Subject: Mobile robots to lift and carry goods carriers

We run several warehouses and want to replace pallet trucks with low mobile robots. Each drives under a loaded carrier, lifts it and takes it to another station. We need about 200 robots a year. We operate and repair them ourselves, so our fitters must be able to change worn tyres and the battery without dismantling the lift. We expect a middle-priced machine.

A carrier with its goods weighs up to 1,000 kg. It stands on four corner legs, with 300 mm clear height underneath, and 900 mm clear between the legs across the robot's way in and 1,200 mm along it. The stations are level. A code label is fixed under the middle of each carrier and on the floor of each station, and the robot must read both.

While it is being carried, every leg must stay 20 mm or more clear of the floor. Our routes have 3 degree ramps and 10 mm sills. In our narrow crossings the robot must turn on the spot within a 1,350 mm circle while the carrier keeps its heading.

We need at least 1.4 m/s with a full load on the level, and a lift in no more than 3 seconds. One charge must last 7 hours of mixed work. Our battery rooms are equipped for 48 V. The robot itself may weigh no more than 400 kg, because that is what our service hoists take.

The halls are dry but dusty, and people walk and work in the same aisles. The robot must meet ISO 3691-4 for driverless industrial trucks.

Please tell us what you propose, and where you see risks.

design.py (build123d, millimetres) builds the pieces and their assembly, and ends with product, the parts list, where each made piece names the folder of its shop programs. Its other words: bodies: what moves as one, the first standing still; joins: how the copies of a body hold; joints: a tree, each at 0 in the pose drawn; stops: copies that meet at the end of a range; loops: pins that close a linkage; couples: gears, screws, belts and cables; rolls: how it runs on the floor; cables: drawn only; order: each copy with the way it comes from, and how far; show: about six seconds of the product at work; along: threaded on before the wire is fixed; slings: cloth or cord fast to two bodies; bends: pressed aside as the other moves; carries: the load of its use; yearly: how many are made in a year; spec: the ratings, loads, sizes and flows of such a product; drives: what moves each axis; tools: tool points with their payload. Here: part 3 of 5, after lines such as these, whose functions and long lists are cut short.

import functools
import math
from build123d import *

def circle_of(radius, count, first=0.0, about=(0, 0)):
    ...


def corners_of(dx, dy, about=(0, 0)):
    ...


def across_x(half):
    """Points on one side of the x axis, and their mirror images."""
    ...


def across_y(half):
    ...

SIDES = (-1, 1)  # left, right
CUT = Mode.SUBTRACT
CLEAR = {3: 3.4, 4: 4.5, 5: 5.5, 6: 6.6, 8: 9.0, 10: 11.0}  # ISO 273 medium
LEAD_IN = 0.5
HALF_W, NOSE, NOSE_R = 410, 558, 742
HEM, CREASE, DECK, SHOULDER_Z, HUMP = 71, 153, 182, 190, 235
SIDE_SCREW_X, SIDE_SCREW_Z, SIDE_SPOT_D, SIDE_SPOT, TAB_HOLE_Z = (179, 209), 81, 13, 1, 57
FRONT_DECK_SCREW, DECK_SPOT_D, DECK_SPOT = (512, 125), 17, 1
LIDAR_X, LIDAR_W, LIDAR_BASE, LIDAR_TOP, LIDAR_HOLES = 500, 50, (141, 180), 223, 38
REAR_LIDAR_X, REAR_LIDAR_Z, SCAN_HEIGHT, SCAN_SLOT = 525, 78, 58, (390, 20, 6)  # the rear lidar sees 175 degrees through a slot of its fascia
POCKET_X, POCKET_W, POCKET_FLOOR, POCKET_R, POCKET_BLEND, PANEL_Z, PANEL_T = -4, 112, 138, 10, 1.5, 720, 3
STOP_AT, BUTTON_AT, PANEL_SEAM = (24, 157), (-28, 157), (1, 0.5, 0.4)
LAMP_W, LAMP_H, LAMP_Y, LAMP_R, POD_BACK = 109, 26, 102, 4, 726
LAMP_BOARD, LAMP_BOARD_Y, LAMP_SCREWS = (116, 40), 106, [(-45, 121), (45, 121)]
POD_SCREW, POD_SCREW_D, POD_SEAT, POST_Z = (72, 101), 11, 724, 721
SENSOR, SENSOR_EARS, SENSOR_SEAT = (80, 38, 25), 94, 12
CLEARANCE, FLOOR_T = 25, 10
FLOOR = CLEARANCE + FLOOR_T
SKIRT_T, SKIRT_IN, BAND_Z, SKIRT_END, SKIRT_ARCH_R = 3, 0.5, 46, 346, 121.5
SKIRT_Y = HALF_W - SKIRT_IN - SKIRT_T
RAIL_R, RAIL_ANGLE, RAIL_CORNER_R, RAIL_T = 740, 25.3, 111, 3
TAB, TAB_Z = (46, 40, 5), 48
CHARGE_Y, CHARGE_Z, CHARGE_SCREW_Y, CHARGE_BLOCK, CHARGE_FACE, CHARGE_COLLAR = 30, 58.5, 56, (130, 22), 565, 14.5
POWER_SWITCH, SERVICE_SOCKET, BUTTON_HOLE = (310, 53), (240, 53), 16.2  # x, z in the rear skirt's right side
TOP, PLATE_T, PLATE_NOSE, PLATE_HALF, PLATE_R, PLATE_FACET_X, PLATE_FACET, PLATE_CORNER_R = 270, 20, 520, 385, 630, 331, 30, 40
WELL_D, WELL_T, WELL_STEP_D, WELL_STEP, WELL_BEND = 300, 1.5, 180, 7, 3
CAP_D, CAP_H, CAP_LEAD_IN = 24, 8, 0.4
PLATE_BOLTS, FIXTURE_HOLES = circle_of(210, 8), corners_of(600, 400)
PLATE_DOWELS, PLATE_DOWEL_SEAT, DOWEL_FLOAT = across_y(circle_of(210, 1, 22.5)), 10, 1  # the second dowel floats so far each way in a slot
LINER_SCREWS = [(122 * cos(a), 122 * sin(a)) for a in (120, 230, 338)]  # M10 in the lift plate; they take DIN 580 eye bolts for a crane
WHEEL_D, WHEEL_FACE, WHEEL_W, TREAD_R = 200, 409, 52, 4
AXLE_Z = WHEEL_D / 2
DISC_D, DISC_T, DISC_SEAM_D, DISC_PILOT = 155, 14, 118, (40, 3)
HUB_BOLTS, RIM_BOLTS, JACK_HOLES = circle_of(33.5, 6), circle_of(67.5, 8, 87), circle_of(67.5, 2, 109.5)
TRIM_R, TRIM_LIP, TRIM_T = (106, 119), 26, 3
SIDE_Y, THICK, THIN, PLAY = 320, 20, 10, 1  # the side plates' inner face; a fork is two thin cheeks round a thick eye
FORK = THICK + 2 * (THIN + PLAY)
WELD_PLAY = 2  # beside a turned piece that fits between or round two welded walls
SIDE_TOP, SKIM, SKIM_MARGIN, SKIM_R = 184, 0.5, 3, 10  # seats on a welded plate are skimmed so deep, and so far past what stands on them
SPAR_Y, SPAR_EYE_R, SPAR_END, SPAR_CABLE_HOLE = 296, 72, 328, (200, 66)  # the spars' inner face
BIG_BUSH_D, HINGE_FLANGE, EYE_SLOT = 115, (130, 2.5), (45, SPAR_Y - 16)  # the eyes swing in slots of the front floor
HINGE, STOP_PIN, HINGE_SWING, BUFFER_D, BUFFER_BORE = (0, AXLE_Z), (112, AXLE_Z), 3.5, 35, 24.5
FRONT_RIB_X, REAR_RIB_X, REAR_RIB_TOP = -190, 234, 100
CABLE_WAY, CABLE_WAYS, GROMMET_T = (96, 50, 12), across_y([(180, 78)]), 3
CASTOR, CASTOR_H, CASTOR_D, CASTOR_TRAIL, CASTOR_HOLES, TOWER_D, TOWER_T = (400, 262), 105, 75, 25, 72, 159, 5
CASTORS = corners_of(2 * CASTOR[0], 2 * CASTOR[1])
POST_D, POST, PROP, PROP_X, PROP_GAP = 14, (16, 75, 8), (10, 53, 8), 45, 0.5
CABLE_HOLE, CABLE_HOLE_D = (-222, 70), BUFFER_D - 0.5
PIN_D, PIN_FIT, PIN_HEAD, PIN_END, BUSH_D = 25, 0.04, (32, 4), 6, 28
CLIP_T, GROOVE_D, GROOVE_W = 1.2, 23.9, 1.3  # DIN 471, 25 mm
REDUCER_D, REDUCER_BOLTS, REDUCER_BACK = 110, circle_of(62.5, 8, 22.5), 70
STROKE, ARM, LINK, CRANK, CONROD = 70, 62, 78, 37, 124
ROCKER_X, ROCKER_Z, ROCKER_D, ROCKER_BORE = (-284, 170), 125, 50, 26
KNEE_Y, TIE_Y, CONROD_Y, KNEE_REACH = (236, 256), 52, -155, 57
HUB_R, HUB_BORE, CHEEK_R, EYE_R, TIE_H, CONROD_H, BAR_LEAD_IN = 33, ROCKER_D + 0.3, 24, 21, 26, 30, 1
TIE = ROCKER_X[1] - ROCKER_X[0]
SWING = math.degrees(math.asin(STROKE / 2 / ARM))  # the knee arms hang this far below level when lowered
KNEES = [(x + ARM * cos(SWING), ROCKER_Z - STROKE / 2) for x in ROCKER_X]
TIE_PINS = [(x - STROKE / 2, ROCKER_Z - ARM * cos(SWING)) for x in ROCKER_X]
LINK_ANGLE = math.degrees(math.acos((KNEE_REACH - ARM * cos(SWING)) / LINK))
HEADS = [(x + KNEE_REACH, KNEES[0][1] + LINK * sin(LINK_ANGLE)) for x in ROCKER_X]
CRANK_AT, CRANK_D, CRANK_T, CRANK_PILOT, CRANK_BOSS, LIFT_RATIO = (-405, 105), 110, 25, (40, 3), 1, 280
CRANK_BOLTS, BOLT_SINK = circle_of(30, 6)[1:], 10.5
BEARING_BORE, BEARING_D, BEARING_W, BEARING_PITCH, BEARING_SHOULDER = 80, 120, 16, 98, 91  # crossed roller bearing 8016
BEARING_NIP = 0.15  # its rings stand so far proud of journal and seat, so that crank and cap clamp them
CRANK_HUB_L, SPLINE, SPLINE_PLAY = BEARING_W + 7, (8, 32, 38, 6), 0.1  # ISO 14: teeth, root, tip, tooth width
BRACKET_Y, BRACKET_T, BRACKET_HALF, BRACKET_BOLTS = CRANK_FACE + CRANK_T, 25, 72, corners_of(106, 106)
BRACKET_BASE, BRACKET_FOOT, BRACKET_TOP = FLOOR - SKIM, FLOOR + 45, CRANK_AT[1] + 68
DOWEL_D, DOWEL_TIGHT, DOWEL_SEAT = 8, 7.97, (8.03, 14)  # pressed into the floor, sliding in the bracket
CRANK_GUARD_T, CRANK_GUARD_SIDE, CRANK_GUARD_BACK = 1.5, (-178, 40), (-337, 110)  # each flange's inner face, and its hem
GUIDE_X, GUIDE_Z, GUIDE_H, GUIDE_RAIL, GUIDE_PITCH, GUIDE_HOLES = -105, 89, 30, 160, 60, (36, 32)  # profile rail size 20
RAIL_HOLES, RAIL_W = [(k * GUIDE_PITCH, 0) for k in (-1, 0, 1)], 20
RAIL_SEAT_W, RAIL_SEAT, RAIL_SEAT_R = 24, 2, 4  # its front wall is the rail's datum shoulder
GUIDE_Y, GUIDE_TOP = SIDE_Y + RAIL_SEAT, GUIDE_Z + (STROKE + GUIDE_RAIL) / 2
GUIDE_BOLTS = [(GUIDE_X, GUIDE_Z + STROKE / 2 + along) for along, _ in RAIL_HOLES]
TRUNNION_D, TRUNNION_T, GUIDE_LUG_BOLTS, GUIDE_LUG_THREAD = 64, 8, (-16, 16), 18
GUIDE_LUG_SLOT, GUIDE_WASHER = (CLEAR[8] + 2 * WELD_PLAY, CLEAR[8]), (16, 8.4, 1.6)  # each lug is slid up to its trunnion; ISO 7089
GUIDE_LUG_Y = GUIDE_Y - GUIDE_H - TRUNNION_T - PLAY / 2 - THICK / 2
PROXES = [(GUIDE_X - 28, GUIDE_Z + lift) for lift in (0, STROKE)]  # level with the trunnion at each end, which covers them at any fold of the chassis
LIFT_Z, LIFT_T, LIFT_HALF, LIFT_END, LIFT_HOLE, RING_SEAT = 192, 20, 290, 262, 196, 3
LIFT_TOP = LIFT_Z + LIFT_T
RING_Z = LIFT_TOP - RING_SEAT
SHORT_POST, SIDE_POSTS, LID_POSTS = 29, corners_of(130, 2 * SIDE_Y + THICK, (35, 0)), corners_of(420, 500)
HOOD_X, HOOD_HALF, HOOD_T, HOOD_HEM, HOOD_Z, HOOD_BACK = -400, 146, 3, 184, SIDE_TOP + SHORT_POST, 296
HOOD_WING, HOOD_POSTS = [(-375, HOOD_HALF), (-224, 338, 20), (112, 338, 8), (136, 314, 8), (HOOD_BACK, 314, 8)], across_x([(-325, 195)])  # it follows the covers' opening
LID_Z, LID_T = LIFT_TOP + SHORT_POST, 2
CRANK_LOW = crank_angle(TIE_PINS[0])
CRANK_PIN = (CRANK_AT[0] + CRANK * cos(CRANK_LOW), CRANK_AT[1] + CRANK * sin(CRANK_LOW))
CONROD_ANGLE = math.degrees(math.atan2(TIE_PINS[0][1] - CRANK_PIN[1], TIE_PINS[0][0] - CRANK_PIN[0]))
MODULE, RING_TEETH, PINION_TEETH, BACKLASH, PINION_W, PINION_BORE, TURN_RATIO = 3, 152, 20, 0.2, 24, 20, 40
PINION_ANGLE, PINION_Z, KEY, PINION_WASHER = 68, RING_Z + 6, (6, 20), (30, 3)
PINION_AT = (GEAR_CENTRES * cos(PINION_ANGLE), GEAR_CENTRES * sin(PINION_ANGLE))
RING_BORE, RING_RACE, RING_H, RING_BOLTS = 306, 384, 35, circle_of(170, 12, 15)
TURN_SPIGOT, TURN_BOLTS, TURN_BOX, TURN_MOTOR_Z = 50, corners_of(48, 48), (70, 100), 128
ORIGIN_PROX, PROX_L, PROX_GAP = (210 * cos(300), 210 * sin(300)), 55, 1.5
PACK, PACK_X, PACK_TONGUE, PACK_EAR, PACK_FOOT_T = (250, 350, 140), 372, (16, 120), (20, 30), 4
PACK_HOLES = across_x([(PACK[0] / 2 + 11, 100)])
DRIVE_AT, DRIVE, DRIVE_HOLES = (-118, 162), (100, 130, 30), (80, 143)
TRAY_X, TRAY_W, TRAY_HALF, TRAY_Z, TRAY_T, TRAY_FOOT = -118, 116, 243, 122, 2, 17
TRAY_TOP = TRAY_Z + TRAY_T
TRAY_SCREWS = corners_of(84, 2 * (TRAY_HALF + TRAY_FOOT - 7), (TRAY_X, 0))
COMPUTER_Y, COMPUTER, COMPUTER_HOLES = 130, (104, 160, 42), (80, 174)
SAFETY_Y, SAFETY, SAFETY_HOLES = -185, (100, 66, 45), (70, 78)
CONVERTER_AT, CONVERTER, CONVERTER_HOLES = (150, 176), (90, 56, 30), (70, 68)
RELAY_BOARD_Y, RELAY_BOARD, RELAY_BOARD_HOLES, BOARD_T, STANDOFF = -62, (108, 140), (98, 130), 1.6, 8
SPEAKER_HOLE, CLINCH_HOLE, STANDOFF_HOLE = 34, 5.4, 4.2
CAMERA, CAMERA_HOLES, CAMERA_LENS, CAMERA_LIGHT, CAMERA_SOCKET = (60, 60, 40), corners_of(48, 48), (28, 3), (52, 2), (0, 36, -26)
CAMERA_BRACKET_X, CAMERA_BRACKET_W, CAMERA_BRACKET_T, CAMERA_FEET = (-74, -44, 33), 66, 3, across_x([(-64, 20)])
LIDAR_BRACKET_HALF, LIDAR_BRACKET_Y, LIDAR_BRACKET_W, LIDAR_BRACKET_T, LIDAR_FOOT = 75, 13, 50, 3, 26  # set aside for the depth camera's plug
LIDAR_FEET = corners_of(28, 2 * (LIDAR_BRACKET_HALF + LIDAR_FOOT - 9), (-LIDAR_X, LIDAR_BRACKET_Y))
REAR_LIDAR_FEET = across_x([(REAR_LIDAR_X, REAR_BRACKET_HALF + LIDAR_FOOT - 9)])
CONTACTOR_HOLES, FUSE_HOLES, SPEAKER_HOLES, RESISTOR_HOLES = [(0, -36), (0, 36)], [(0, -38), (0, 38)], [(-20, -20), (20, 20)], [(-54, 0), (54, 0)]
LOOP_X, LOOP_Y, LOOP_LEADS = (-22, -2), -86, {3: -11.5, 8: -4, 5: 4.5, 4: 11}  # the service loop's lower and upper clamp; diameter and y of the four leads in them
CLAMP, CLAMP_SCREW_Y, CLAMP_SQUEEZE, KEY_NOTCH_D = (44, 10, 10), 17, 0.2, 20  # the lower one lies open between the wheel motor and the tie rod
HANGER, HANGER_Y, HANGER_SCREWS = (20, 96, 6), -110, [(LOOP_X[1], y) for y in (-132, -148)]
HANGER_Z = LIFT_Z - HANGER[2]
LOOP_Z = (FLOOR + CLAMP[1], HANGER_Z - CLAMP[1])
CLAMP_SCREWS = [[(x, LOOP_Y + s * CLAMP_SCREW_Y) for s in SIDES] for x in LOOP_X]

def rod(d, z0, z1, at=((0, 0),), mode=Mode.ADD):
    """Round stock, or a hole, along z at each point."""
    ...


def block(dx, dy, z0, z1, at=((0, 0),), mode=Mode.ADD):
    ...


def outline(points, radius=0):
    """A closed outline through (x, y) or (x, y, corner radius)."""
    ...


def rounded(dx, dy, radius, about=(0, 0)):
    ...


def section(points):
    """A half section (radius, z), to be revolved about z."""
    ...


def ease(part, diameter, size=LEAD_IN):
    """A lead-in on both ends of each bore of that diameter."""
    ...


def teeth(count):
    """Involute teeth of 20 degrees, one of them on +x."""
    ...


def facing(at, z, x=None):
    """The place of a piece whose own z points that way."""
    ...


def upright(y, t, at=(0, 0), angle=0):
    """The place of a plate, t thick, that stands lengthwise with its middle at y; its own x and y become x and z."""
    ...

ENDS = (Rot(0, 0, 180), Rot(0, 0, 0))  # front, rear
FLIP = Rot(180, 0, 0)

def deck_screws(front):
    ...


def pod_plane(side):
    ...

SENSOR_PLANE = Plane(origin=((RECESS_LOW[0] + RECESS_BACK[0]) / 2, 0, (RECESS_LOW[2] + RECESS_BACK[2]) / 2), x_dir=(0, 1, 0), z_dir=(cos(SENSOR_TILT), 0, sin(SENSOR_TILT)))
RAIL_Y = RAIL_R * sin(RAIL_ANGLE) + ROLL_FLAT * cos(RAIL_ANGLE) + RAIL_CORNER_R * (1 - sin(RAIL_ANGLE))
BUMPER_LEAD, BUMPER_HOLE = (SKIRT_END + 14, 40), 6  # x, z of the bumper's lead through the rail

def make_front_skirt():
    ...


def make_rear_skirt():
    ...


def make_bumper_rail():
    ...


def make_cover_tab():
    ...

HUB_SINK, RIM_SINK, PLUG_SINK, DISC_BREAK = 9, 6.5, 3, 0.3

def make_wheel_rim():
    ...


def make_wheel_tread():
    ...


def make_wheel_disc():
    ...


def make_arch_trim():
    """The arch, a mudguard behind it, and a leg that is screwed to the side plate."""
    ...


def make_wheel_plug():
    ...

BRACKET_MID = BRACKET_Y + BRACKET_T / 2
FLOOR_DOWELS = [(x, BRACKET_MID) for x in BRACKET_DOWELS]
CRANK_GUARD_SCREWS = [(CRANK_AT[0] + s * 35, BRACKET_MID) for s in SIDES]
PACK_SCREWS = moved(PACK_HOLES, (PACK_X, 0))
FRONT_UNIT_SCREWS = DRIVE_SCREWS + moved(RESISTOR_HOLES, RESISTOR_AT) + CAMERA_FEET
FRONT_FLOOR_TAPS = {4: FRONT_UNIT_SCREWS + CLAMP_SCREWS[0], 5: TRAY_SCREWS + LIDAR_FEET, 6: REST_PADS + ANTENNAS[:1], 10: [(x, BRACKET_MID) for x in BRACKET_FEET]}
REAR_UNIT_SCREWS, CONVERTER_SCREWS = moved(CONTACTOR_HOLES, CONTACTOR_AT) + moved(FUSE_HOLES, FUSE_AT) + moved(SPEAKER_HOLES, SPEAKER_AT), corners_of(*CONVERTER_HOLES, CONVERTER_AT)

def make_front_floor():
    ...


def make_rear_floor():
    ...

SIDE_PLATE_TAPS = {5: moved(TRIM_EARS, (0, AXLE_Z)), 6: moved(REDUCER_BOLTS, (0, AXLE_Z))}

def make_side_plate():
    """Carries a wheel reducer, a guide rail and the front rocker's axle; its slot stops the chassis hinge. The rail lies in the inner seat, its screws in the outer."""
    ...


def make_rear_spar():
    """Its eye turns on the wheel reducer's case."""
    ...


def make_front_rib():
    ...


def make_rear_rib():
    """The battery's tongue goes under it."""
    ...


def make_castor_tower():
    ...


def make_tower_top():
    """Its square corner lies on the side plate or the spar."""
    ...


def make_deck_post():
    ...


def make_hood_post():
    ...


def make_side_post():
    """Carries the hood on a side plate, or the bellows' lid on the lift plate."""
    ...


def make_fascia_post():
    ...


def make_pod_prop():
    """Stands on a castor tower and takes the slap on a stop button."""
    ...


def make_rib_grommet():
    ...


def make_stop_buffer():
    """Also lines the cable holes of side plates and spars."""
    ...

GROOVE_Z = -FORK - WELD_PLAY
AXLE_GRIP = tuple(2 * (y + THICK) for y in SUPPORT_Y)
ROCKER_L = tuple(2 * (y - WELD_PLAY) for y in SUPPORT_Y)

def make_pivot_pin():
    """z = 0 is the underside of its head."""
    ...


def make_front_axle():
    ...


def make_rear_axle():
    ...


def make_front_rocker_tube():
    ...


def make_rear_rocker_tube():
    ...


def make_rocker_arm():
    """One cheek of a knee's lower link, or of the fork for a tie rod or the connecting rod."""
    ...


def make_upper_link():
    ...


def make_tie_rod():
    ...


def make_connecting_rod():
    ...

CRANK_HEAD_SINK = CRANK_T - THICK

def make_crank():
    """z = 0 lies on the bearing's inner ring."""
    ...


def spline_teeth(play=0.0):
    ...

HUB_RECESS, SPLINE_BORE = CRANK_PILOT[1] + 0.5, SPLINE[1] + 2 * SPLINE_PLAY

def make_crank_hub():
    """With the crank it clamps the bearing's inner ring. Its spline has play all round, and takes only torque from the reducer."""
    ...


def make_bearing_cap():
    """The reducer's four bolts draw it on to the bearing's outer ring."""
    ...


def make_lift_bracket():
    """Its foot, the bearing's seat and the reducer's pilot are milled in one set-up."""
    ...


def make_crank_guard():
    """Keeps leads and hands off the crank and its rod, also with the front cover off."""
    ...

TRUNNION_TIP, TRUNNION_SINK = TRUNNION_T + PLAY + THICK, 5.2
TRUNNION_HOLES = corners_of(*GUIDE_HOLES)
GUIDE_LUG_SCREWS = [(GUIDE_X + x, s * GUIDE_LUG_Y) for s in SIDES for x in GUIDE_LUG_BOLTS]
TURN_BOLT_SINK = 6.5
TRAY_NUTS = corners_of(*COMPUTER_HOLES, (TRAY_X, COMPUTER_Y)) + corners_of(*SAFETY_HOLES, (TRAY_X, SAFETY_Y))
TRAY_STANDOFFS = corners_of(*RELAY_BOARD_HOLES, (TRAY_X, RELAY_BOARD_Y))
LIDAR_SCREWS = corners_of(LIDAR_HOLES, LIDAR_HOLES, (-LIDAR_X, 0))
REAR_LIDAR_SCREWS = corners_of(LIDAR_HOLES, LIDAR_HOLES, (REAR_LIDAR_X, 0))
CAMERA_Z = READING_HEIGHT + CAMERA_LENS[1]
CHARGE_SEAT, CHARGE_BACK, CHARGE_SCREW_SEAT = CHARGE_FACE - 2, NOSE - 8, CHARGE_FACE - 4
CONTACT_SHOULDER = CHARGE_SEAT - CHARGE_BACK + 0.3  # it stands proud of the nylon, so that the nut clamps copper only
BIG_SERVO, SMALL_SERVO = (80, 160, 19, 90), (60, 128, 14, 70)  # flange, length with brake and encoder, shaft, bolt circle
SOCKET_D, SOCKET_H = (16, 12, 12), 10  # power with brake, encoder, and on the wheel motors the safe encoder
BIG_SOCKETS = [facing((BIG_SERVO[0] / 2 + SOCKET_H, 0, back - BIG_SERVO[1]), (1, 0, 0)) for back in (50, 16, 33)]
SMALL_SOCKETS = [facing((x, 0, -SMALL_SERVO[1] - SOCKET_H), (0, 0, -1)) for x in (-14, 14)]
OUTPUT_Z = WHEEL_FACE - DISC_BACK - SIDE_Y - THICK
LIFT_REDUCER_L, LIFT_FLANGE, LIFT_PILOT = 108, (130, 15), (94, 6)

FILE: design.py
def servo(size, length, shaft, bolts, sockets):
    """Flange, stator, brake and encoder cap; the flange face is z = 0."""
    with BuildPart() as motor:
        block(size, size, 24 - length, 0)
        block(size - 2, size - 2, -length, 24 - length)
        rod(size * 1.3, -length, 0, mode=Mode.INTERSECT)
        rod(size / 5, -length, -8, circle_of(bolts / 2 + 2, 4, 45), CUT)
        rod(size / 9, -13, -8, circle_of(bolts / 2, 4, 45))  # flange screws
        for place, d in zip(sockets, SOCKET_D):
            with Locations(place):
                rod(d, -SOCKET_H - 3, 0)
        rod(shaft + 0.1, 10 - length, 0, mode=CUT)
        rod(size * 0.55 + 1, 69.5 - length, -19.5, mode=CUT)  # air gap
        rod(size * 0.65 + 1, 39.5 - length, 44.5 - length, mode=CUT)  # brake
    return motor.part


def servo_rotor(size, length, shaft, reach):
    with BuildPart() as rotor:
        rod(shaft, 11 - length, reach)
        rod(size * 0.55, 70 - length, -20)  # magnets
        rod(size * 0.65, 40 - length, 44 - length)  # brake disc
    return rotor.part


def make_wheel_motor():
    return servo(*BIG_SERVO, BIG_SOCKETS)


def make_lift_motor():
    return servo(*BIG_SERVO, BIG_SOCKETS[:2])


def make_small_servo():
    return servo(*SMALL_SERVO, SMALL_SOCKETS)


def make_wheel_rotor():
    return servo_rotor(*BIG_SERVO[:3], REDUCER_BACK + 4)


def make_lift_rotor():
    return servo_rotor(*BIG_SERVO[:3], LIFT_REDUCER_L - 36)


def make_turn_rotor():
    return servo_rotor(*SMALL_SERVO[:3], TURN_BOX[0] / 2 - 14)


def make_wheel_reducer():
    """z = 0 lies on the side plate's outer face."""
    with BuildPart() as case:
        rod(REDUCER_D - 0.04, -REDUCER_BACK, OUTPUT_Z - 7)
        ease(case, REDUCER_D - 0.04, 1)
        rod(140, 0, 10)
        rod(CLEAR[6], 0, 10, REDUCER_BOLTS, CUT)
        rod(BIG_SERVO[2] + 0.1, -REDUCER_BACK, 0, mode=CUT)
        rod(84.1, -10, OUTPUT_Z, mode=CUT)
        rod(94.2, 7.9, 20.1, mode=CUT)  # the paired taper rollers
    return case.part


def make_wheel_flange():
    with BuildPart() as output:
        rod(84, -9.9, OUTPUT_Z)
        rod(94, 8, 20)
        rod(BIG_SERVO[2] + 1, -10, 5, mode=CUT)  # the sun gear's room
        rod(DISC_PILOT[0] - 0.04, OUTPUT_Z, OUTPUT_Z + DISC_PILOT[1])
        rod(6, OUTPUT_Z - 16, OUTPUT_Z, HUB_BOLTS, CUT)
    return output.part


def make_lift_reducer():
    """z = 0 lies on the lift bracket."""
    with BuildPart() as case:
        rod(REDUCER_D - 0.04, 0, LIFT_PILOT[1])
        rod(LIFT_PILOT[0], 0, LIFT_PILOT[1], mode=CUT)
        rod(120, 10 - LIFT_REDUCER_L, 0)
        extrude(rounded(LIFT_FLANGE[0], LIFT_FLANGE[0], 10), -LIFT_FLANGE[1])
        extrude(Pos(0, 0, -LIFT_REDUCER_L) * rounded(BIG_SERVO[0], BIG_SERVO[0], 10), 10)
        rod(10, -LIFT_FLANGE[1], 0, BRACKET_BOLTS, CUT)
        rod(BIG_SERVO[2] + 0.1, -LIFT_REDUCER_L, 0, mode=CUT)
        rod(50.1, -50, 0, mode=CUT)
        rod(90.2, -42.1, -29.9, mode=CUT)  # the last planet carrier
    return case.part


def make_lift_shaft():
    """z = 0 is the reducer's face."""
    reach, teeth_of_spline = BRACKET_T - HUB_RECESS - PLAY, spline_teeth()
    with BuildPart() as output:
        extrude(teeth_of_spline, reach, dir=(0, 0, 1))
        rod(SPLINE[1], 0, reach)
        revolve(section([(0, 0), (SPLINE[2] / 2, 0), (SPLINE[2] / 2, reach - 1), (SPLINE[2] / 2 - 1, reach), (0, reach)]), Axis.Z, mode=Mode.INTERSECT)
        rod(50, -49.9, 0)
        rod(90, -42, -30)
        rod(BIG_SERVO[2] + 1, -50, -35, mode=CUT)  # the sun gear's room
    return output.part


def bearing_ring(d, way):
    """A ring of the crank's bearing, from that diameter to the rollers' track; z = 0 is the face on the crank's side."""
    race, middle = BEARING_PITCH / 2 - way * 0.05, -BEARING_W / 2
    with BuildPart() as ring:
        revolve(section([(d / 2, 0), (race, 0), (race, middle + 4), (race + 4, middle), (race, middle - 4), (race, -BEARING_W), (d / 2, -BEARING_W)]), Axis.Z)
        ease(ring, d, 0.6)
    return ring.part


def make_crank_bearing_inner():
    return bearing_ring(BEARING_BORE, 1)


def make_crank_bearing_outer():
    return bearing_ring(BEARING_D, -1)


def make_turn_reducer():
    """z = 0 lies under the lift plate; the motor sits on the -y face."""
    with BuildPart() as case:
        extrude(rounded(TURN_BOX[0], TURN_BOX[0], 4), -TURN_BOX[1])
        rod(TURN_SPIGOT - 0.04, 0, 10)
        rod(6, -15, 0, TURN_BOLTS, CUT)
        rod(26.1, 10 - TURN_BOX[1], 10, mode=CUT)
        rod(48.2, -40.1, -24.9, mode=CUT)  # the hypoid wheel
        with Locations(facing((0, 0, TURN_MOTOR_Z - LIFT_Z), (0, -1, 0))):
            rod(SMALL_SERVO[2] + 0.1, 0, TURN_BOX[0], mode=CUT)
    return case.part


KEY_PLACE = Plane(origin=(PINION_BORE / 2 - 3.5, 0, PINION_W / 2), x_dir=(0, 0, 1), z_dir=(1, 0, 0))
SHAFT_END = PINION_W - 0.5


def make_turn_shaft():
    """z = 0 is the shoulder under the pinion."""
    top = LIFT_Z - PINION_Z
    with BuildPart() as shaft:
        rod(26, top + 10.5 - TURN_BOX[1], 0)
        rod(48, top - 40, top - 25)
        rod(PINION_BORE - 0.02, 0, SHAFT_END)
        chamfer(shaft.edges().sort_by(Axis.Z)[-1], LEAD_IN)
        with BuildSketch(KEY_PLACE):
            SlotOverall(KEY[1], KEY[0])
        extrude(amount=KEY[0], mode=CUT)
        rod(6, SHAFT_END - 16, SHAFT_END, mode=CUT)
    return shaft.part


def make_key():
    with BuildPart() as key:
        with BuildSketch():
            SlotOverall(KEY[1], KEY[0])
        extrude(amount=KEY[0])
    return key.part


RING_RISE, RING_DOWEL_SEAT = TOP - PLATE_T - RING_Z - RING_H, 12


def make_ring_inner():
    race = RING_RACE / 2 - 0.05
    with BuildPart() as ring:
        revolve(section([(RING_BORE / 2, 0), (race, 0), (race, 15), (RING_RACE / 2 + 6, 21), (race, 27), (race, RING_H), (RING_BORE / 2, RING_H)]), Axis.Z)
        rod(CLEAR[10], 0, RING_H, RING_BOLTS, CUT)
        rod(17.5, RING_H - 11, RING_H, RING_BOLTS, CUT)
    return ring.part


def make_ring_outer():
    race, top = RING_RACE / 2 + 0.05, RING_RISE + RING_H
    with BuildPart() as ring:
        revolve(section([(race, RING_RISE), (222, RING_RISE), (222, top), (race, top), (race, 27), (race + 6, 21), (race, 15)]), Axis.Z)
        rod(10, top - 22, top, PLATE_BOLTS, CUT)
        rod(DOWEL_TIGHT, top - RING_DOWEL_SEAT, top, PLATE_DOWELS, CUT)
        rod(12, RING_RISE, RING_RISE + 5, [ORIGIN_PROX], CUT)  # the origin mark
        rim = Rot(0, 0, PINION_ANGLE + 180 / RING_TEETH) * Face(teeth(RING_TEETH).outer_wire(), [Wire.make_circle(220)])
        extrude(Pos(0, 0, PINION_Z - RING_Z + 1) * rim, PINION_W - 2, dir=(0, 0, 1))
    return ring.part


def rail_section(play):
    w, n, h = RAIL_W / 2 + play, 7.5 + play, 17.5
    return Plane.YZ * outline(across_y([(w, -play), (w, 8), (n, 10.3), (n, 12), (w, 14.3), (w, h - 0.7 + play), (w - 0.7, h + play)]))


def make_guide_rail():
    with BuildPart() as rail:
        extrude(rail_section(0), GUIDE_RAIL / 2, both=True)
        rod(6, 0, 12, RAIL_HOLES, CUT)  # tapped from below
    return rail.part


def make_guide_carriage():
    with BuildPart() as carriage:
        block(50.5, 44, 4.6, GUIDE_H)
        block(77.5, 43, 4.6, GUIDE_H - 1.2)
        extrude(rail_section(0.1), 40, both=True, mode=CUT)
        rod(5, GUIDE_H - 6, GUIDE_H, TRUNNION_HOLES, CUT)
    return carriage.part

def make_castor_plate():
    """z = 0 is the floor."""
    with BuildPart() as plate:
        extrude(Pos(0, 0, CASTOR_H) * rounded(CASTOR_HOLES + 22, CASTOR_HOLES + 22, 10), -10)
        rod(84, CASTOR_H - 22, CASTOR_H - 10)
        rod(10, CASTOR_H - 10, CASTOR_H, corners_of(CASTOR_HOLES, CASTOR_HOLES), CUT)
        rod(60.1, CASTOR_H - 22, CASTOR_H - 10, mode=CUT)
        rod(70.1, CASTOR_H - 18.05, CASTOR_H - 10, mode=CUT)  # ball race
    return plate.part


def make_castor_fork():
    with BuildPart() as fork:
        rod(70, CASTOR_H - 18, CASTOR_H - 10.05)
        rod(60, CASTOR_D + 3, CASTOR_H - 18)
        leg = outline([(-22, CASTOR_D + 3), (CASTOR_TRAIL - 15, CASTOR_D / 2 - 15, 12), (CASTOR_TRAIL + 17, CASTOR_D / 2 - 15, 14), (28, CASTOR_D + 3)])
        extrude(Plane.XZ * leg, 7, both=True)
        with Locations((CASTOR_TRAIL, 0, CASTOR_D / 2)):
            Cylinder(7.55, 20, rotation=(90, 0, 0), mode=CUT)
    return fork.part


def make_castor_wheels():
    r = CASTOR_D / 2
    with BuildPart() as wheels:
        revolve(section(across_x([(0, 30), (r - 10, 30), (r - 10, 32), (r, 32, 3), (r, 7.5, 3), (7.5, 7.5)])), Axis.Z)
    return wheels.part


def make_rest_pad():
    with BuildPart() as pad:
        rod(20, 0, GUIDE_Z - CHEEK_R - FLOOR)
        rod(6, -9, 0)
    return pad.part


# ======== Bought electrics; z = 0 is the face that they stand on ========

DRIVE_SOCKETS, DRIVE_SOCKET_H = [(x, y) for x in (-32, 0, 32) for y in (-48, -16, 16, 48)], 4
TORQUE_OFF_SOCKET = (DRIVE[0] / 2 + 4, -23, 15)
PACK_SOCKET, PACK_SOCKET_Z = (18, 6), 115
PACK_SOCKETS = {
    **{name: facing((x, s * (PACK[1] / 2 + PACK_SOCKET[1]), PACK_SOCKET_Z), (0, s, 0)) for name, x, s in (
        ("minus", -105, -1), ("plus", -77, -1), ("CAN", -21, -1), ("auxiliary", -105, 1), ("switch", -77, 1))},
    **{name: facing((PACK[0] / 2 + PACK_SOCKET[0] / 2 - 1, s * 135, 90), (0, 0, -1)) for name, s in zip(("charge plus", "charge minus"), SIDES)}}
COMPUTER_SOCKETS = [(x, y) for x in SIDES for y in (-65, -39, -13, 13, 39, 65)]
SAFETY_SOCKETS = {
    **{name: facing((s * (SAFETY[0] / 2 + 4), y, 25), (s, 0, 0)) for name, s, y in (
        ("front lidar", -1, -20), ("left encoder", -1, 0), ("board", -1, 20), ("contactor", 1, -20), ("left", 1, 0), ("right", 1, 20))},
    **{name: facing((x, s * (SAFETY[1] / 2 + 4), 25), (0, s, 0)) for name, x, s in (("lowered", -18, -1), ("raised", 0, -1), ("rear lidar", 18, -1), ("right encoder", 10, 1))}}


def cased(size, holes, flange, foot=3):
    """A case on a mounting flange."""
    with BuildPart() as unit:
        extrude(rounded(*size[:2], 3), size[2])
        extrude(rounded(*flange, 3), foot)
        rod(CLEAR[4], 0, foot, holes, CUT)
    return unit.part


def make_battery_pack():
    with BuildPart() as pack:
        block(*PACK[:2], 0, PACK[2])
        fillet(pack.edges(), 4)
        block(PACK[0] - 30, 100, PACK[2] - 1, PACK[2], mode=CUT)  # the management board's lid
        with Locations(*PACK_SOCKETS.values()):
            block(PACK_SOCKET[0], PACK_SOCKET[0], -2 * PACK_SOCKET[1], 0)
        block(2 * PACK_TONGUE[0], PACK_TONGUE[1], 0, PACK_FOOT_T, [(-PACK[0] / 2, 0)])
        block(2 * PACK_EAR[0], PACK_EAR[1], 0, PACK_FOOT_T, [(PACK[0] / 2, y) for _, y in PACK_HOLES])
        rod(CLEAR[6], 0, PACK_FOOT_T, PACK_HOLES, CUT)
        for end in SIDES:
            with BuildSketch(Plane.YZ.offset(end * PACK[0] / 2)):
                with Locations((0, 112)):
                    SlotOverall(110, 24)
            extrude(amount=-end * 18, mode=CUT)  # grips
    return pack.part


def make_servo_drive():
    with BuildPart() as drive:
        add(cased(DRIVE, corners_of(*DRIVE_HOLES), (DRIVE[0], DRIVE_HOLES[1] + 11)))
        block(14, 20, DRIVE[2], DRIVE[2] + DRIVE_SOCKET_H, DRIVE_SOCKETS)
        block(4, 3, 8, DRIVE[2] - 6, [(s * DRIVE[0] / 2, y) for s in SIDES for y in range(-56, 57, 8)], CUT)  # cooling ribs
        with Locations(facing(TORQUE_OFF_SOCKET, (1, 0, 0))):
            block(12, 10, -8, 0)
    return drive.part


def make_computer():
    with BuildPart() as computer:
        add(cased(COMPUTER, corners_of(*COMPUTER_HOLES), (COMPUTER[0], COMPUTER_HOLES[1] + 12)))
        block(5, COMPUTER[1] - 12, COMPUTER[2] - 6, COMPUTER[2], [(x, 0) for x in range(-40, 41, 10)], CUT)  # cooling ribs
        block(4, 16, 20, 34, [(x * (COMPUTER[0] / 2 + 2), y) for x, y in COMPUTER_SOCKETS])
    return computer.part


def make_safety_controller():
    with BuildPart() as controller:
        add(cased(SAFETY, corners_of(*SAFETY_HOLES), (SAFETY[0], SAFETY_HOLES[1] + 11)))
        with Locations(*SAFETY_SOCKETS.values()):
            block(16, 12, -4, 0)
    return controller.part


def make_converter():
    with BuildPart() as converter:
        add(cased(CONVERTER, corners_of(*CONVERTER_HOLES), (CONVERTER[0], CONVERTER_HOLES[1] + 11)))
        block(6, 24, 10, 22, across_y([(CONVERTER[0] / 2 + 3, 0)]))  # terminals
    return converter.part


def make_contactor():
    with BuildPart() as contactor:
        add(cased((44, 58, 40), CONTACTOR_HOLES, (44, 84)))
        rod(10, 40, 48, across_x([(0, 15)]))  # main studs
        block(5, 12, 20, 30, [(-24.5, 0)])  # socket of the coil and the mirror contact
    return contactor.part


def make_fuse_holder():
    with BuildPart() as holder:
        add(cased((30, 62, 22), FUSE_HOLES, (30, 88)))
        rod(10, 22, 32, across_x([(0, 22)]))  # studs
        block(14, 24, 22, 28)  # fuse
    return holder.part


def make_speaker():
    with BuildPart() as speaker:
        extrude(rounded(50, 50, 4), 3)
        revolve(section([(0, 8), (16, 0), (21, 0), (21, 14), (14, 16), (14, 24), (0, 24)]), Axis.Z)
        rod(CLEAR[4], 0, 3, SPEAKER_HOLES, CUT)
    return speaker.part


def make_brake_resistor():
    return cased((94, 40, 20), RESISTOR_HOLES, (120, 40))


def make_antenna():
    with BuildPart() as antenna:
        revolve(section([(0, -8), (3, -8), (3, 0), (11, 0), (11, 16), (5, 22), (4, 110, 3), (0, 110)]), Axis.Z)
    return antenna.part


def make_code_camera():
    """Looks along +z."""
    with BuildPart() as camera:
        extrude(rounded(*CAMERA[:2], 4), -CAMERA[2])
        rod(CAMERA_LIGHT[0], 0, CAMERA_LIGHT[1])  # ring light
        rod(CAMERA_LENS[0], 0, CAMERA_LENS[1])
        rod(4, -10, 0, CAMERA_HOLES, CUT)
        with Locations(facing(CAMERA_SOCKET, (0, 1, 0))):
            block(12, 12, -6, 0)
    return camera.part


def make_prox():
    """Its sensing face is z = 0 and looks along +z."""
    with BuildPart() as sensor:
        rod(8, -PROX_L, 0)
    return sensor.part


# ======== Standard parts ========

HEADS_OF = {"ISO4762": {3: (5.5, 3, 2.5), 4: (7, 4, 3), 5: (8.5, 5, 4), 6: (10, 6, 5), 8: (13, 8, 6), 10: (16, 10, 8)},
            "ISO7380": {3: (5.7, 1.65, 2), 4: (7.6, 2.2, 2.5), 5: (9.5, 2.75, 3), 6: (10.5, 3.3, 4), 10: (17.5, 5.5, 6)},
            "TAPPING": {2.9: (5.5, 2.4, 1.8)}}  # head diameter, height, socket


@functools.cache
def screw(name):
    kind, size = name.split()
    d, length = map(float, size.lstrip("M").split("x"))
    wide, high, socket = HEADS_OF[kind][d]
    r = wide / 2
    head = {"ISO4762": [(r, 0), (r, 0.9 * high), (0.9 * r, high)], "ISO7380": [(r, 0), (r, 0.3 * high, 0.2 * high), (0.7 * r, 0.8 * high, r / 2), (0.4 * r, high)],
            "TAPPING": [(r, 0), (r, 0.6 * high), (0.65 * r, high)]}[kind]
    with BuildPart() as part:
        revolve(section([(0, -length), (0.38 * d, -length), (d / 2, 0.12 * d - length), (d / 2, 0), *head, (0, high)]), Axis.Z)
        with BuildSketch(Plane.XY.offset(high)):
            RegularPolygon(socket / 2, 6, major_radius=False)
        extrude(amount=-0.55 * high, mode=CUT)
    return part.part


def nut(d, flats, high):
    with BuildPart() as part:
        with BuildSketch():
            RegularPolygon(flats / 2, 6, major_radius=False)
            Circle(d / 2, mode=CUT)
        extrude(amount=high)
    return part.part


def washer(outer, inner, t):
    with BuildPart() as part:
        rod(outer, 0, t)
        rod(inner, 0, t, mode=CUT)
    return part.part


def make_clinch_nut():
    with BuildPart() as part:
        rod(7.9, 0, 2)
        rod(CLINCH_HOLE, -0.9, 0)
        rod(4, -0.9, 2, mode=CUT)
    return part.part


def make_standoff():
    with BuildPart() as part:
        rod(STANDOFF_HOLE, 0, STANDOFF)
        rod(3, 0, STANDOFF, mode=CUT)
    return part.part


def make_dowel():
    with BuildPart() as dowel:
        rod(DOWEL_D, 0, 20)
        ease(dowel, DOWEL_D, 0.8)
    return dowel.part


def make_lead_bush():
    """z = 0 lies on the bumper rail's inner face."""
    with BuildPart() as bush:
        rod(BUMPER_HOLE + 2.5, 0, 1.5)
        rod(BUMPER_HOLE + 0.2, -RAIL_T, 0)
        rod(3.6, -RAIL_T, 1.5, mode=CUT)
    return bush.part


def make_bush():
    with BuildPart() as bush:
        rod(BUSH_D, 0, THICK)
        rod(PIN_D, 0, THICK, mode=CUT)
        ease(bush, BUSH_D, 0.4)
        ease(bush, PIN_D, 0.3)
    return bush.part


def make_hinge_bush():
    with BuildPart() as bush:
        rod(BIG_BUSH_D, 0, THICK)
        ease(bush, BIG_BUSH_D, 0.4)
        rod(BIG_BUSH_D, THICK - 1, THICK)
        rod(HINGE_FLANGE[0], THICK, THICK + HINGE_FLANGE[1])
        rod(REDUCER_D, 0, 2 * THICK, mode=CUT)
        ease(bush, REDUCER_D)
    return bush.part


def make_circlip():
    inner, lug = GROOVE_D / 2, 4.4
    with BuildPart() as ring:
        with BuildSketch():
            with Locations((0, 0.6)):
                Circle(inner + 2.4)
            Rectangle(12.2, inner + lug, align=(Align.CENTER, Align.MAX))
            Circle(inner + lug, mode=Mode.INTERSECT)
            Circle(inner, mode=CUT)
            Rectangle(4.2, inner + 2 * lug, align=(Align.CENTER, Align.MAX), mode=CUT)
            with Locations(*across_y([(4.1, -13.7)])):
                Circle(1, mode=CUT)
        extrude(amount=CLIP_T)
    return ring.part


TERMINAL_END = Location(Plane.YZ.offset(26.5)) * Pos(0, 2.8)


def make_ring_terminal():
    with BuildPart() as terminal:
        rod(12, 0, 1)
        block(14, 4.8, 0, 1, [(7, 0)])
        rod(6.4, 0, 1, mode=CUT)
        with Locations(TERMINAL_END):
            rod(6.7, -13.5, 0)  # crimp barrel in its sleeve
    return terminal.part


# ======== Where each copy goes. Lists run front to rear, and left to right within each end ========

X, Y, Z = Vector(1, 0, 0), Vector(0, 1, 0), Vector(0, 0, 1)
HERE = [Location()]
CHEEK_OFF = THICK / 2 + PLAY + THIN / 2
BOTH = [(end, s) for end in (0, 1) for s in SIDES]


def on(places, points, z=0.0, turn=Location()):
    """At each point of each place."""
    return [place * Pos(x, y, z) * turn for place in places for x, y in points]


def then(places, step):
    return [place * step for place in places]


def sideways(point, y, way):
    return facing((point[0], y, point[1]), (0, way, 0))


def copies(places, piece):
    return [place * piece for place in places]


WHEELS = [facing((0, s * WHEEL_FACE, AXLE_Z), (0, s, 0), (-s, 0, 0)) for s in SIDES]
WHEEL_DRIVES = [facing((0, s * (SIDE_Y + THICK), AXLE_Z), (0, s, 0), (-1, 0, 0)) for s in SIDES]
WHEEL_MOTORS = then(WHEEL_DRIVES, Pos(0, 0, -REDUCER_BACK))
TRIMS = then(WHEELS, Pos(0, 0, HALF_W - WHEEL_FACE))
SIDE_PLATES = [upright(s * (SIDE_Y + THICK / 2), THICK) for s in SIDES]
SPARS = [upright(s * (SPAR_Y + THICK / 2), THICK) for s in SIDES]
HINGE_BUSHES = [sideways(HINGE, s * SPAR_Y, s) for s in SIDES]
BUFFERS = on(SIDE_PLATES, [STOP_PIN])
TOWERS = on(HERE, CASTORS, FLOOR)
TOWER_TOPS = [Pos(x, y, CASTOR_H) * Rot(0, 0, a) for (x, y), a in zip(CASTORS, (270, 0, 180, 90))]
CASTOR_PLACES = on(HERE, CASTORS)
DECK_SCREWS = [((2 * end - 1) * x, y) for end in (0, 1) for x, y in deck_screws(not end)[::-1]]
TABS = [facing(((2 * end - 1) * sum(SIDE_SCREW_X) / 2, s * (SKIRT_Y - TAB[2]), 0), (0, s, 0), (-s, 0, 0)) for end, s in BOTH]
POD_HANDS = (1, -1, -1, 1)  # each pod as seen in its own end's frame
PODS = [ENDS[end] * pod_plane(hand).location for (end, _), hand in zip(BOTH, POD_HANDS)]
STOPS = [pod * Pos(hand * STOP_AT[0], STOP_AT[1], PANEL_Z) for pod, hand in zip(PODS, POD_HANDS)]
BUTTONS = [pod * Pos(hand * BUTTON_AT[0], BUTTON_AT[1], PANEL_Z) for pod, hand in zip(PODS, POD_HANDS)]
FASCIA_POSTS = [pod * Pos(hand * POD_SCREW[0], 0, POST_Z - POST[2]) for pod, hand in zip(PODS, POD_HANDS)]
PROPS = [pod * Pos(hand * PROP_X, CASTOR_H + THIN, PANEL_Z - PANEL_T - PROP_GAP - PROP[2]) for pod, hand in zip(PODS, POD_HANDS)]
LEAD_BUSHES = [sideways(((2 * end - 1) * BUMPER_LEAD[0], BUMPER_LEAD[1]), s * (RAIL_Y - RAIL_T), -s) for end, s in BOTH]
SWITCH, SERVICE = (sideways(p, HALF_W - SKIRT_IN, 1) for p in (POWER_SWITCH, SERVICE_SOCKET))
CAPS = on(HERE, PLATE_BOLTS + FIXTURE_HOLES, TOP - CAP_H)
JAWS = [Plane.YZ.offset(x).location * Pos(LOOP_Y, z) * turn for x, z, turns in zip(LOOP_X, LOOP_Z, ((FLIP, Location()), (Location(), FLIP))) for turn in turns]
DEPTH_CAMERA = ENDS[0] * SENSOR_PLANE.location
CHARGE_FRAME = [Plane.YZ.location]
CHARGE_POINTS = across_y([(CHARGE_Y, CHARGE_Z)])
LUG_X = CHARGE_SEAT - CONTACT_SHOULDER
TERMINALS = [facing((LUG_X, y, z), (-1, 0, 0), (0, y, -8)) for y, z in CHARGE_POINTS]

ROCKER_FORKS = [[(s * y, -SWING) for s in SIDES] + [(s * TIE_Y, -90 - SWING) for s in SIDES] for y in KNEE_Y]
ROCKER_FORKS[0].append((CONROD_Y, -90 - SWING))
ARMS = [[upright(y + k * CHEEK_OFF, THIN, (x, ROCKER_Z), a) for y, a in forks for k in SIDES] for x, forks in zip(ROCKER_X, ROCKER_FORKS)]
AXLES = [sideways((x, ROCKER_Z), 0, 1) for x in ROCKER_X]
LINKS = [upright(s * KNEE_Y[end], THICK, KNEES[end], LINK_ANGLE) for end, s in BOTH]
TIES = [upright(s * TIE_Y, THICK, TIE_PINS[0]) for s in SIDES]
CONRODS = [upright(CONROD_Y, THICK, CRANK_PIN, CONROD_ANGLE)]
CRANK_HUB = upright(BRACKET_Y, 0, CRANK_AT, CRANK_LOW)
CRANKS = [CRANK_HUB * Pos(0, 0, BEARING_NIP)]
LIFT_DRIVE = [upright(BRACKET_Y + BRACKET_T, 0, CRANK_AT)]
CRANK_BEARING = upright(BRACKET_Y - BEARING_NIP, 0, CRANK_AT)
LIFT_MOTOR = then(LIFT_DRIVE, Pos(0, 0, -LIFT_REDUCER_L))
GUIDES = [facing((GUIDE_X, s * GUIDE_Y, GUIDE_Z), (0, -s, 0), (0, 0, 1)) for s in SIDES]
TRUNNIONS = then(GUIDES, Pos(0, 0, GUIDE_H))
GUIDE_LUGS = [upright(s * GUIDE_LUG_Y, THICK, (GUIDE_X, GUIDE_Z)) for s in SIDES]
TURN_DRIVE = [Pos(*PINION_AT, LIFT_Z)]
TURN_MOTOR = [facing((PINION_AT[0], PINION_AT[1] - TURN_BOX[0] / 2, TURN_MOTOR_Z), (0, 1, 0), (-1, 0, 0))]
PINIONS = [Pos(*PINION_AT, PINION_Z) * Rot(0, 0, PINION_ANGLE + 180)]
RING = [Pos(0, 0, RING_Z)]
LIDARS = [Pos(-LIDAR_X, 0, LIDAR_BASE[0]) * Rot(0, 0, 180), Pos(REAR_LIDAR_X, 0, REAR_LIDAR_Z)]
PROX_PLACES = [*[sideways(p, GUIDE_H - GUIDE_Y - PROX_GAP, 1) for p in PROXES], Pos(*ORIGIN_PROX, RING_Z + RING_RISE - PROX_GAP)]
PROX_NUTS = [*[sideways(p, -SIDE_Y - THICK, -1) for p in PROXES], Pos(*ORIGIN_PROX, LIFT_Z) * FLIP]
CAMERAS = [Pos(0, 0, CAMERA_Z) * FLIP * Rot(0, 0, 180), Pos(0, 0, RING_Z - WELL_STEP) * Rot(0, 0, -90)]

PINS = {  # the underside of each head
    "stop": [sideways(STOP_PIN, s * SPAR_Y, -s) for s in SIDES],
    "knee": [sideways(KNEES[end], s * (KNEE_Y[end] + FORK / 2), s) for end, s in BOTH],
    "head": [sideways(HEADS[end], s * (KNEE_Y[end] + FORK / 2), s) for end, s in BOTH],
    "tie": [sideways(TIE_PINS[end], s * TIE_Y + way * FORK / 2, way) for (end, s), way in zip(BOTH, (1, 1, -1, 1))],  # the lift bracket stands beside the first
    "rod": [sideways(TIE_PINS[0], CONROD_Y - FORK / 2, -1)],
    "crank": on(CRANKS, [(CRANK, 0)], CRANK_HEAD_SINK, FLIP)}
CLIPS = {role: then(places, Pos(0, 0, GROOVE_Z) * FLIP) for role, places in PINS.items()}
CLIPS["axle"] = [sideways((ROCKER_X[end], ROCKER_Z), s * (AXLE_GRIP[end] / 2 + WELD_PLAY), s) for end, s in BOTH]
BUSHES = {
    "rocker": [sideways((ROCKER_X[end], ROCKER_Z), s * (ROCKER_L[end] / 2 - THICK), s) for end, s in BOTH],
    "link": on(LINKS, [(0, 0), (LINK, 0)]),
    "tie": on(TIES, [(0, 0), (TIE, 0)]),
    "rod": on(CONRODS, [(0, 0), (CONROD, 0)]),
    "guide": GUIDE_LUGS}

SCREWS = {  # standard and places; machine screws are class 10.9, on rails and flanges 12.9, and all have a locking patch
    "Castor bolt": ("ISO4762 M10x20", on(CASTOR_PLACES, corners_of(CASTOR_HOLES, CASTOR_HOLES), CASTOR_H + THIN)),
    "Reducer screw": ("ISO4762 M6x25", on(WHEEL_DRIVES, REDUCER_BOLTS, 10)),
    "Hub screw": ("ISO4762 M6x20", on(WHEELS, HUB_BOLTS, -HUB_SINK)),
    "Rim screw": ("ISO4762 M6x20", on(WHEELS, RIM_BOLTS, -RIM_SINK)),
    "Trim screw": ("ISO7380 M5x12", [sideways(p, s * (SIDE_Y + THICK + TRIM_T), s) for s in SIDES for p in SIDE_PLATE_TAPS[5]]),
    "Rail screw": ("ISO4762 M6x25", [sideways(p, s * (SIDE_Y + THICK - RAIL_SEAT), s) for s in SIDES for p in GUIDE_BOLTS]),
    "Trunnion screw": ("ISO4762 M5x8", on(TRUNNIONS, TRUNNION_HOLES, TRUNNION_T - TRUNNION_SINK)),
    "Guide lug screw": ("ISO4762 M8x35", on(HERE, GUIDE_LUG_SCREWS, LIFT_TOP + GUIDE_WASHER[2])),
    "Lift reducer bolt": ("ISO4762 M10x50", on([CRANK_BEARING], BRACKET_BOLTS, THIN)),
    "Crank bolt": ("ISO4762 M10x35", on(CRANKS, CRANK_BOLTS, CRANK_T - BOLT_SINK)),
    "Bracket bolt": ("ISO4762 M10x55", on(HERE, FRONT_FLOOR_TAPS[10], BRACKET_FOOT)),
    "Ring bolt": ("ISO4762 M10x40", on(RING, RING_BOLTS, RING_H - 11)),
    "Turn drive screw": ("ISO4762 M6x25", on(TURN_DRIVE, TURN_BOLTS, LIFT_T - TURN_BOLT_SINK)),
    "Pinion screw": ("ISO7380 M6x16", then(PINIONS, Pos(0, 0, PINION_W + PINION_WASHER[1]))),
    "Plate bolt": ("ISO7380 M10x30", on(HERE, PLATE_BOLTS, TOP - CAP_H)),
    "Liner screw": ("ISO7380 M10x16", on(RING, LINER_SCREWS, WELL_T)),
    "Up camera screw": ("ISO7380 M4x8", on(RING, CAMERA_HOLES, WELL_T - WELL_STEP)),
    "Floor camera screw": ("ISO7380 M4x10", on(HERE, CAMERA_HOLES, CAMERA_Z - CAMERA_BRACKET_T, FLIP)),
    "Hood screw": ("ISO7380 M5x10", on(HERE, HOOD_POSTS + SIDE_POSTS, HOOD_Z + HOOD_T)),
    "Lid screw": ("ISO7380 M5x10", on(HERE, LID_POSTS, LID_Z + LID_T)),
    "Front unit screw": ("ISO4762 M4x10", on(HERE, FRONT_UNIT_SCREWS, FLOOR + 3)),
    "Rear unit screw": ("ISO4762 M4x10", on(HERE, REAR_UNIT_SCREWS, FLOOR + 3)),
    "Converter screw": ("ISO4762 M4x10", on(HERE, CONVERTER_SCREWS, FLOOR + 3)),
    "Tray screw": ("ISO4762 M5x10", on(HERE, TRAY_SCREWS, FLOOR + TRAY_T)),
    "Tray unit screw": ("ISO4762 M4x8", on(HERE, TRAY_NUTS, TRAY_TOP + 3)),
    "Board screw": ("ISO4762 M3x6", on(HERE, TRAY_STANDOFFS, TRAY_Z + STANDOFF + BOARD_T)),
    "Pack screw": ("ISO4762 M6x12", on(HERE, PACK_SCREWS, FLOOR + PACK_FOOT_T)),
    "Guard screw": ("ISO7380 M4x8", on(HERE, CRANK_GUARD_SCREWS, BRACKET_TOP + CRANK_GUARD_T)),
    "Hanger screw": ("ISO4762 M4x16", on(HERE, HANGER_SCREWS, HANGER_Z, FLIP)),
    "Clamp screw": ("ISO7380 M4x25", on(HERE, CLAMP_SCREWS[0], LOOP_Z[0] + CLAMP[1]) + on(HERE, CLAMP_SCREWS[1], LOOP_Z[1] - CLAMP[1], FLIP)),
    "Lidar screw": ("ISO4762 M4x10", on(HERE, LIDAR_SCREWS, LIDAR_BASE[0] - LIDAR_BRACKET_T, FLIP) + on(HERE, REAR_LIDAR_SCREWS, REAR_LIDAR_Z - LIDAR_BRACKET_T, FLIP)),
    "Lidar foot screw": ("ISO4762 M5x10", on(HERE, LIDAR_FEET, FLOOR + LIDAR_BRACKET_T)),
    "Rear lidar foot screw": ("ISO4762 M5x10", on(HERE, REAR_LIDAR_FEET, FLOOR + LIDAR_BRACKET_T)),
    "Charge block screw": ("ISO7380 M3x10", on(CHARGE_FRAME, across_y([(CHARGE_SCREW_Y, CHARGE_Z)]), CHARGE_SCREW_SEAT)),
    "Lamp screw": ("TAPPING 2.9x9.5", on(PODS, LAMP_SCREWS, POD_BACK - BOARD_T, FLIP)),
    "Sensor screw": ("TAPPING 2.9x9.5", on([DEPTH_CAMERA], across_y([(SENSOR_EARS / 2, 0)]), -SENSOR_SEAT - 2, FLIP)),
    "Fascia screw": ("ISO7380 M5x10", [pod * Pos(hand * POD_SCREW[0], POD_SCREW[1], POD_SEAT) for pod, hand in zip(PODS, POD_HANDS)]),
    "Side screw": ("ISO7380 M5x10", [sideways(((2 * end - 1) * x, SIDE_SCREW_Z), s * (HALF_W - SIDE_SPOT), s) for end, s in BOTH for x in SIDE_SCREW_X]),
    "Deck screw": ("ISO7380 M5x10", on(HERE, DECK_SCREWS, DECK - DECK_SPOT))}


def screws(name):
    return copies(SCREWS[name][1], screw(SCREWS[name][0]))


def every(table):
    return [place for places in table.values() for place in places]


if __name__ == "__main__":
    assembly = Compound(children=[
        Pos(0, 0, CLEARANCE) * make_front_floor(),  # Front floor-1
        Pos(0, 0, CLEARANCE) * make_rear_floor(),  # Rear floor-1
        *copies(SIDE_PLATES, make_side_plate()),  # Side plate
        *copies(SPARS, make_rear_spar()),  # Rear spar
        *copies(HINGE_BUSHES, make_hinge_bush()),  # Hinge bush
        Plane.YZ.offset(FRONT_RIB_X).location * make_front_rib(),  # Front rib-1
        Plane.YZ.offset(REAR_RIB_X).location * make_rear_rib(),  # Rear rib-1
        *copies(TOWERS, make_castor_tower()),  # Castor tower

        *copies(TOWER_TOPS, make_tower_top()),  # Tower top
        ENDS[0] * make_front_skirt(),  # Front skirt-1
        ENDS[1] * make_rear_skirt(),  # Rear skirt-1
        *copies(ENDS, make_bumper_rail()),  # Bumper rail
        *copies(TABS, make_cover_tab()),  # Cover tab
        *copies(on(HERE, DECK_SCREWS, FLOOR), make_deck_post()),  # Deck post
        *copies(on(HERE, HOOD_POSTS, FLOOR), make_hood_post()),  # Hood post
        *copies(on(HERE, SIDE_POSTS, SIDE_TOP), make_side_post()),  # Side post
        *copies(FASCIA_POSTS, make_fascia_post()),  # Fascia post
        *copies(PROPS, make_pod_prop()),  # Pod prop
        *copies(BUFFERS, make_stop_buffer()),  # Stop buffer
        *copies(on(SIDE_PLATES, [CABLE_HOLE]) + on(SPARS, [SPAR_CABLE_HOLE]), make_stop_buffer()),  # Cable sleeve
        *copies(on([Plane.YZ.offset(FRONT_RIB_X).location], CABLE_WAYS), make_rib_grommet()),  # Rib grommet
        *copies(LEAD_BUSHES, make_lead_bush()),  # Lead bush
        *copies(CASTOR_PLACES, make_castor_plate()),  # Castor plate
        *copies(CASTOR_PLACES, make_castor_fork()),  # Castor fork
        *copies([sideways((x + CASTOR_TRAIL, CASTOR_D / 2), y, 1) for x, y in CASTORS], make_castor_wheels()),  # Castor wheels
        *copies(WHEEL_MOTORS, make_wheel_motor()),  # Wheel motor
        *copies(WHEEL_MOTORS, make_wheel_rotor()),  # Wheel rotor
        *copies(WHEEL_DRIVES, make_wheel_reducer()),  # Wheel reducer
        *copies(WHEEL_DRIVES, make_wheel_flange()),  # Wheel flange
        *copies(WHEELS, make_wheel_disc()),  # Wheel disc
        *copies(WHEELS, make_wheel_rim()),  # Wheel rim
        *copies(WHEELS, make_wheel_tread()),  # Wheel tread
        *copies(on(WHEELS, JACK_HOLES, -PLUG_SINK, Rot(0, 0, 35)), make_wheel_plug()),  # Wheel plug
        *copies(TRIMS, make_arch_trim()),  # Arch trim
        upright(BRACKET_MID, BRACKET_T) * make_lift_bracket(),  # Lift bracket-1
        CRANK_BEARING * make_crank_bearing_outer(),  # Crank bearing outer-1
        CRANK_BEARING * make_crank_bearing_inner(),  # Crank bearing inner-1
        CRANK_BEARING * make_bearing_cap(),  # Bearing cap-1
        HERE[0] * make_crank_guard(),  # Crank guard-1
        *copies(on(HERE, FLOOR_DOWELS, CLEARANCE) + on(HERE, PLATE_DOWELS, TOP - PLATE_T - RING_DOWEL_SEAT), make_dowel()),  # Dowel
        LIFT_MOTOR[0] * make_lift_motor(),  # Lift motor-1
        LIFT_MOTOR[0] * make_lift_rotor(),  # Lift rotor-1
        LIFT_DRIVE[0] * make_lift_reducer(),  # Lift reducer-1
        CRANK_HUB * Pos(0, 0, -BRACKET_T) * make_lift_shaft(),  # Lift shaft-1
        CRANK_HUB * make_crank_hub(),  # Crank hub-1
        CRANKS[0] * make_crank(),  # Crank-1
        CONRODS[0] * make_connecting_rod(),  # Connecting rod-1
        AXLES[0] * make_front_axle(),  # Front axle-1
        AXLES[1] * make_rear_axle(),  # Rear axle-1
        AXLES[0] * make_front_rocker_tube(),  # Front rocker tube-1
        AXLES[1] * make_rear_rocker_tube(),  # Rear rocker tube-1
        *copies(ARMS[0] + ARMS[1], make_rocker_arm()),  # Rocker arm
        *copies(LINKS, make_upper_link()),  # Upper link
        *copies(TIES, make_tie_rod()),  # Tie rod
        *copies(every(PINS), make_pivot_pin()),  # Pivot pin
        *copies(every(CLIPS), make_circlip()),  # Circlip
        *copies(every(BUSHES), make_bush()),  # Bush
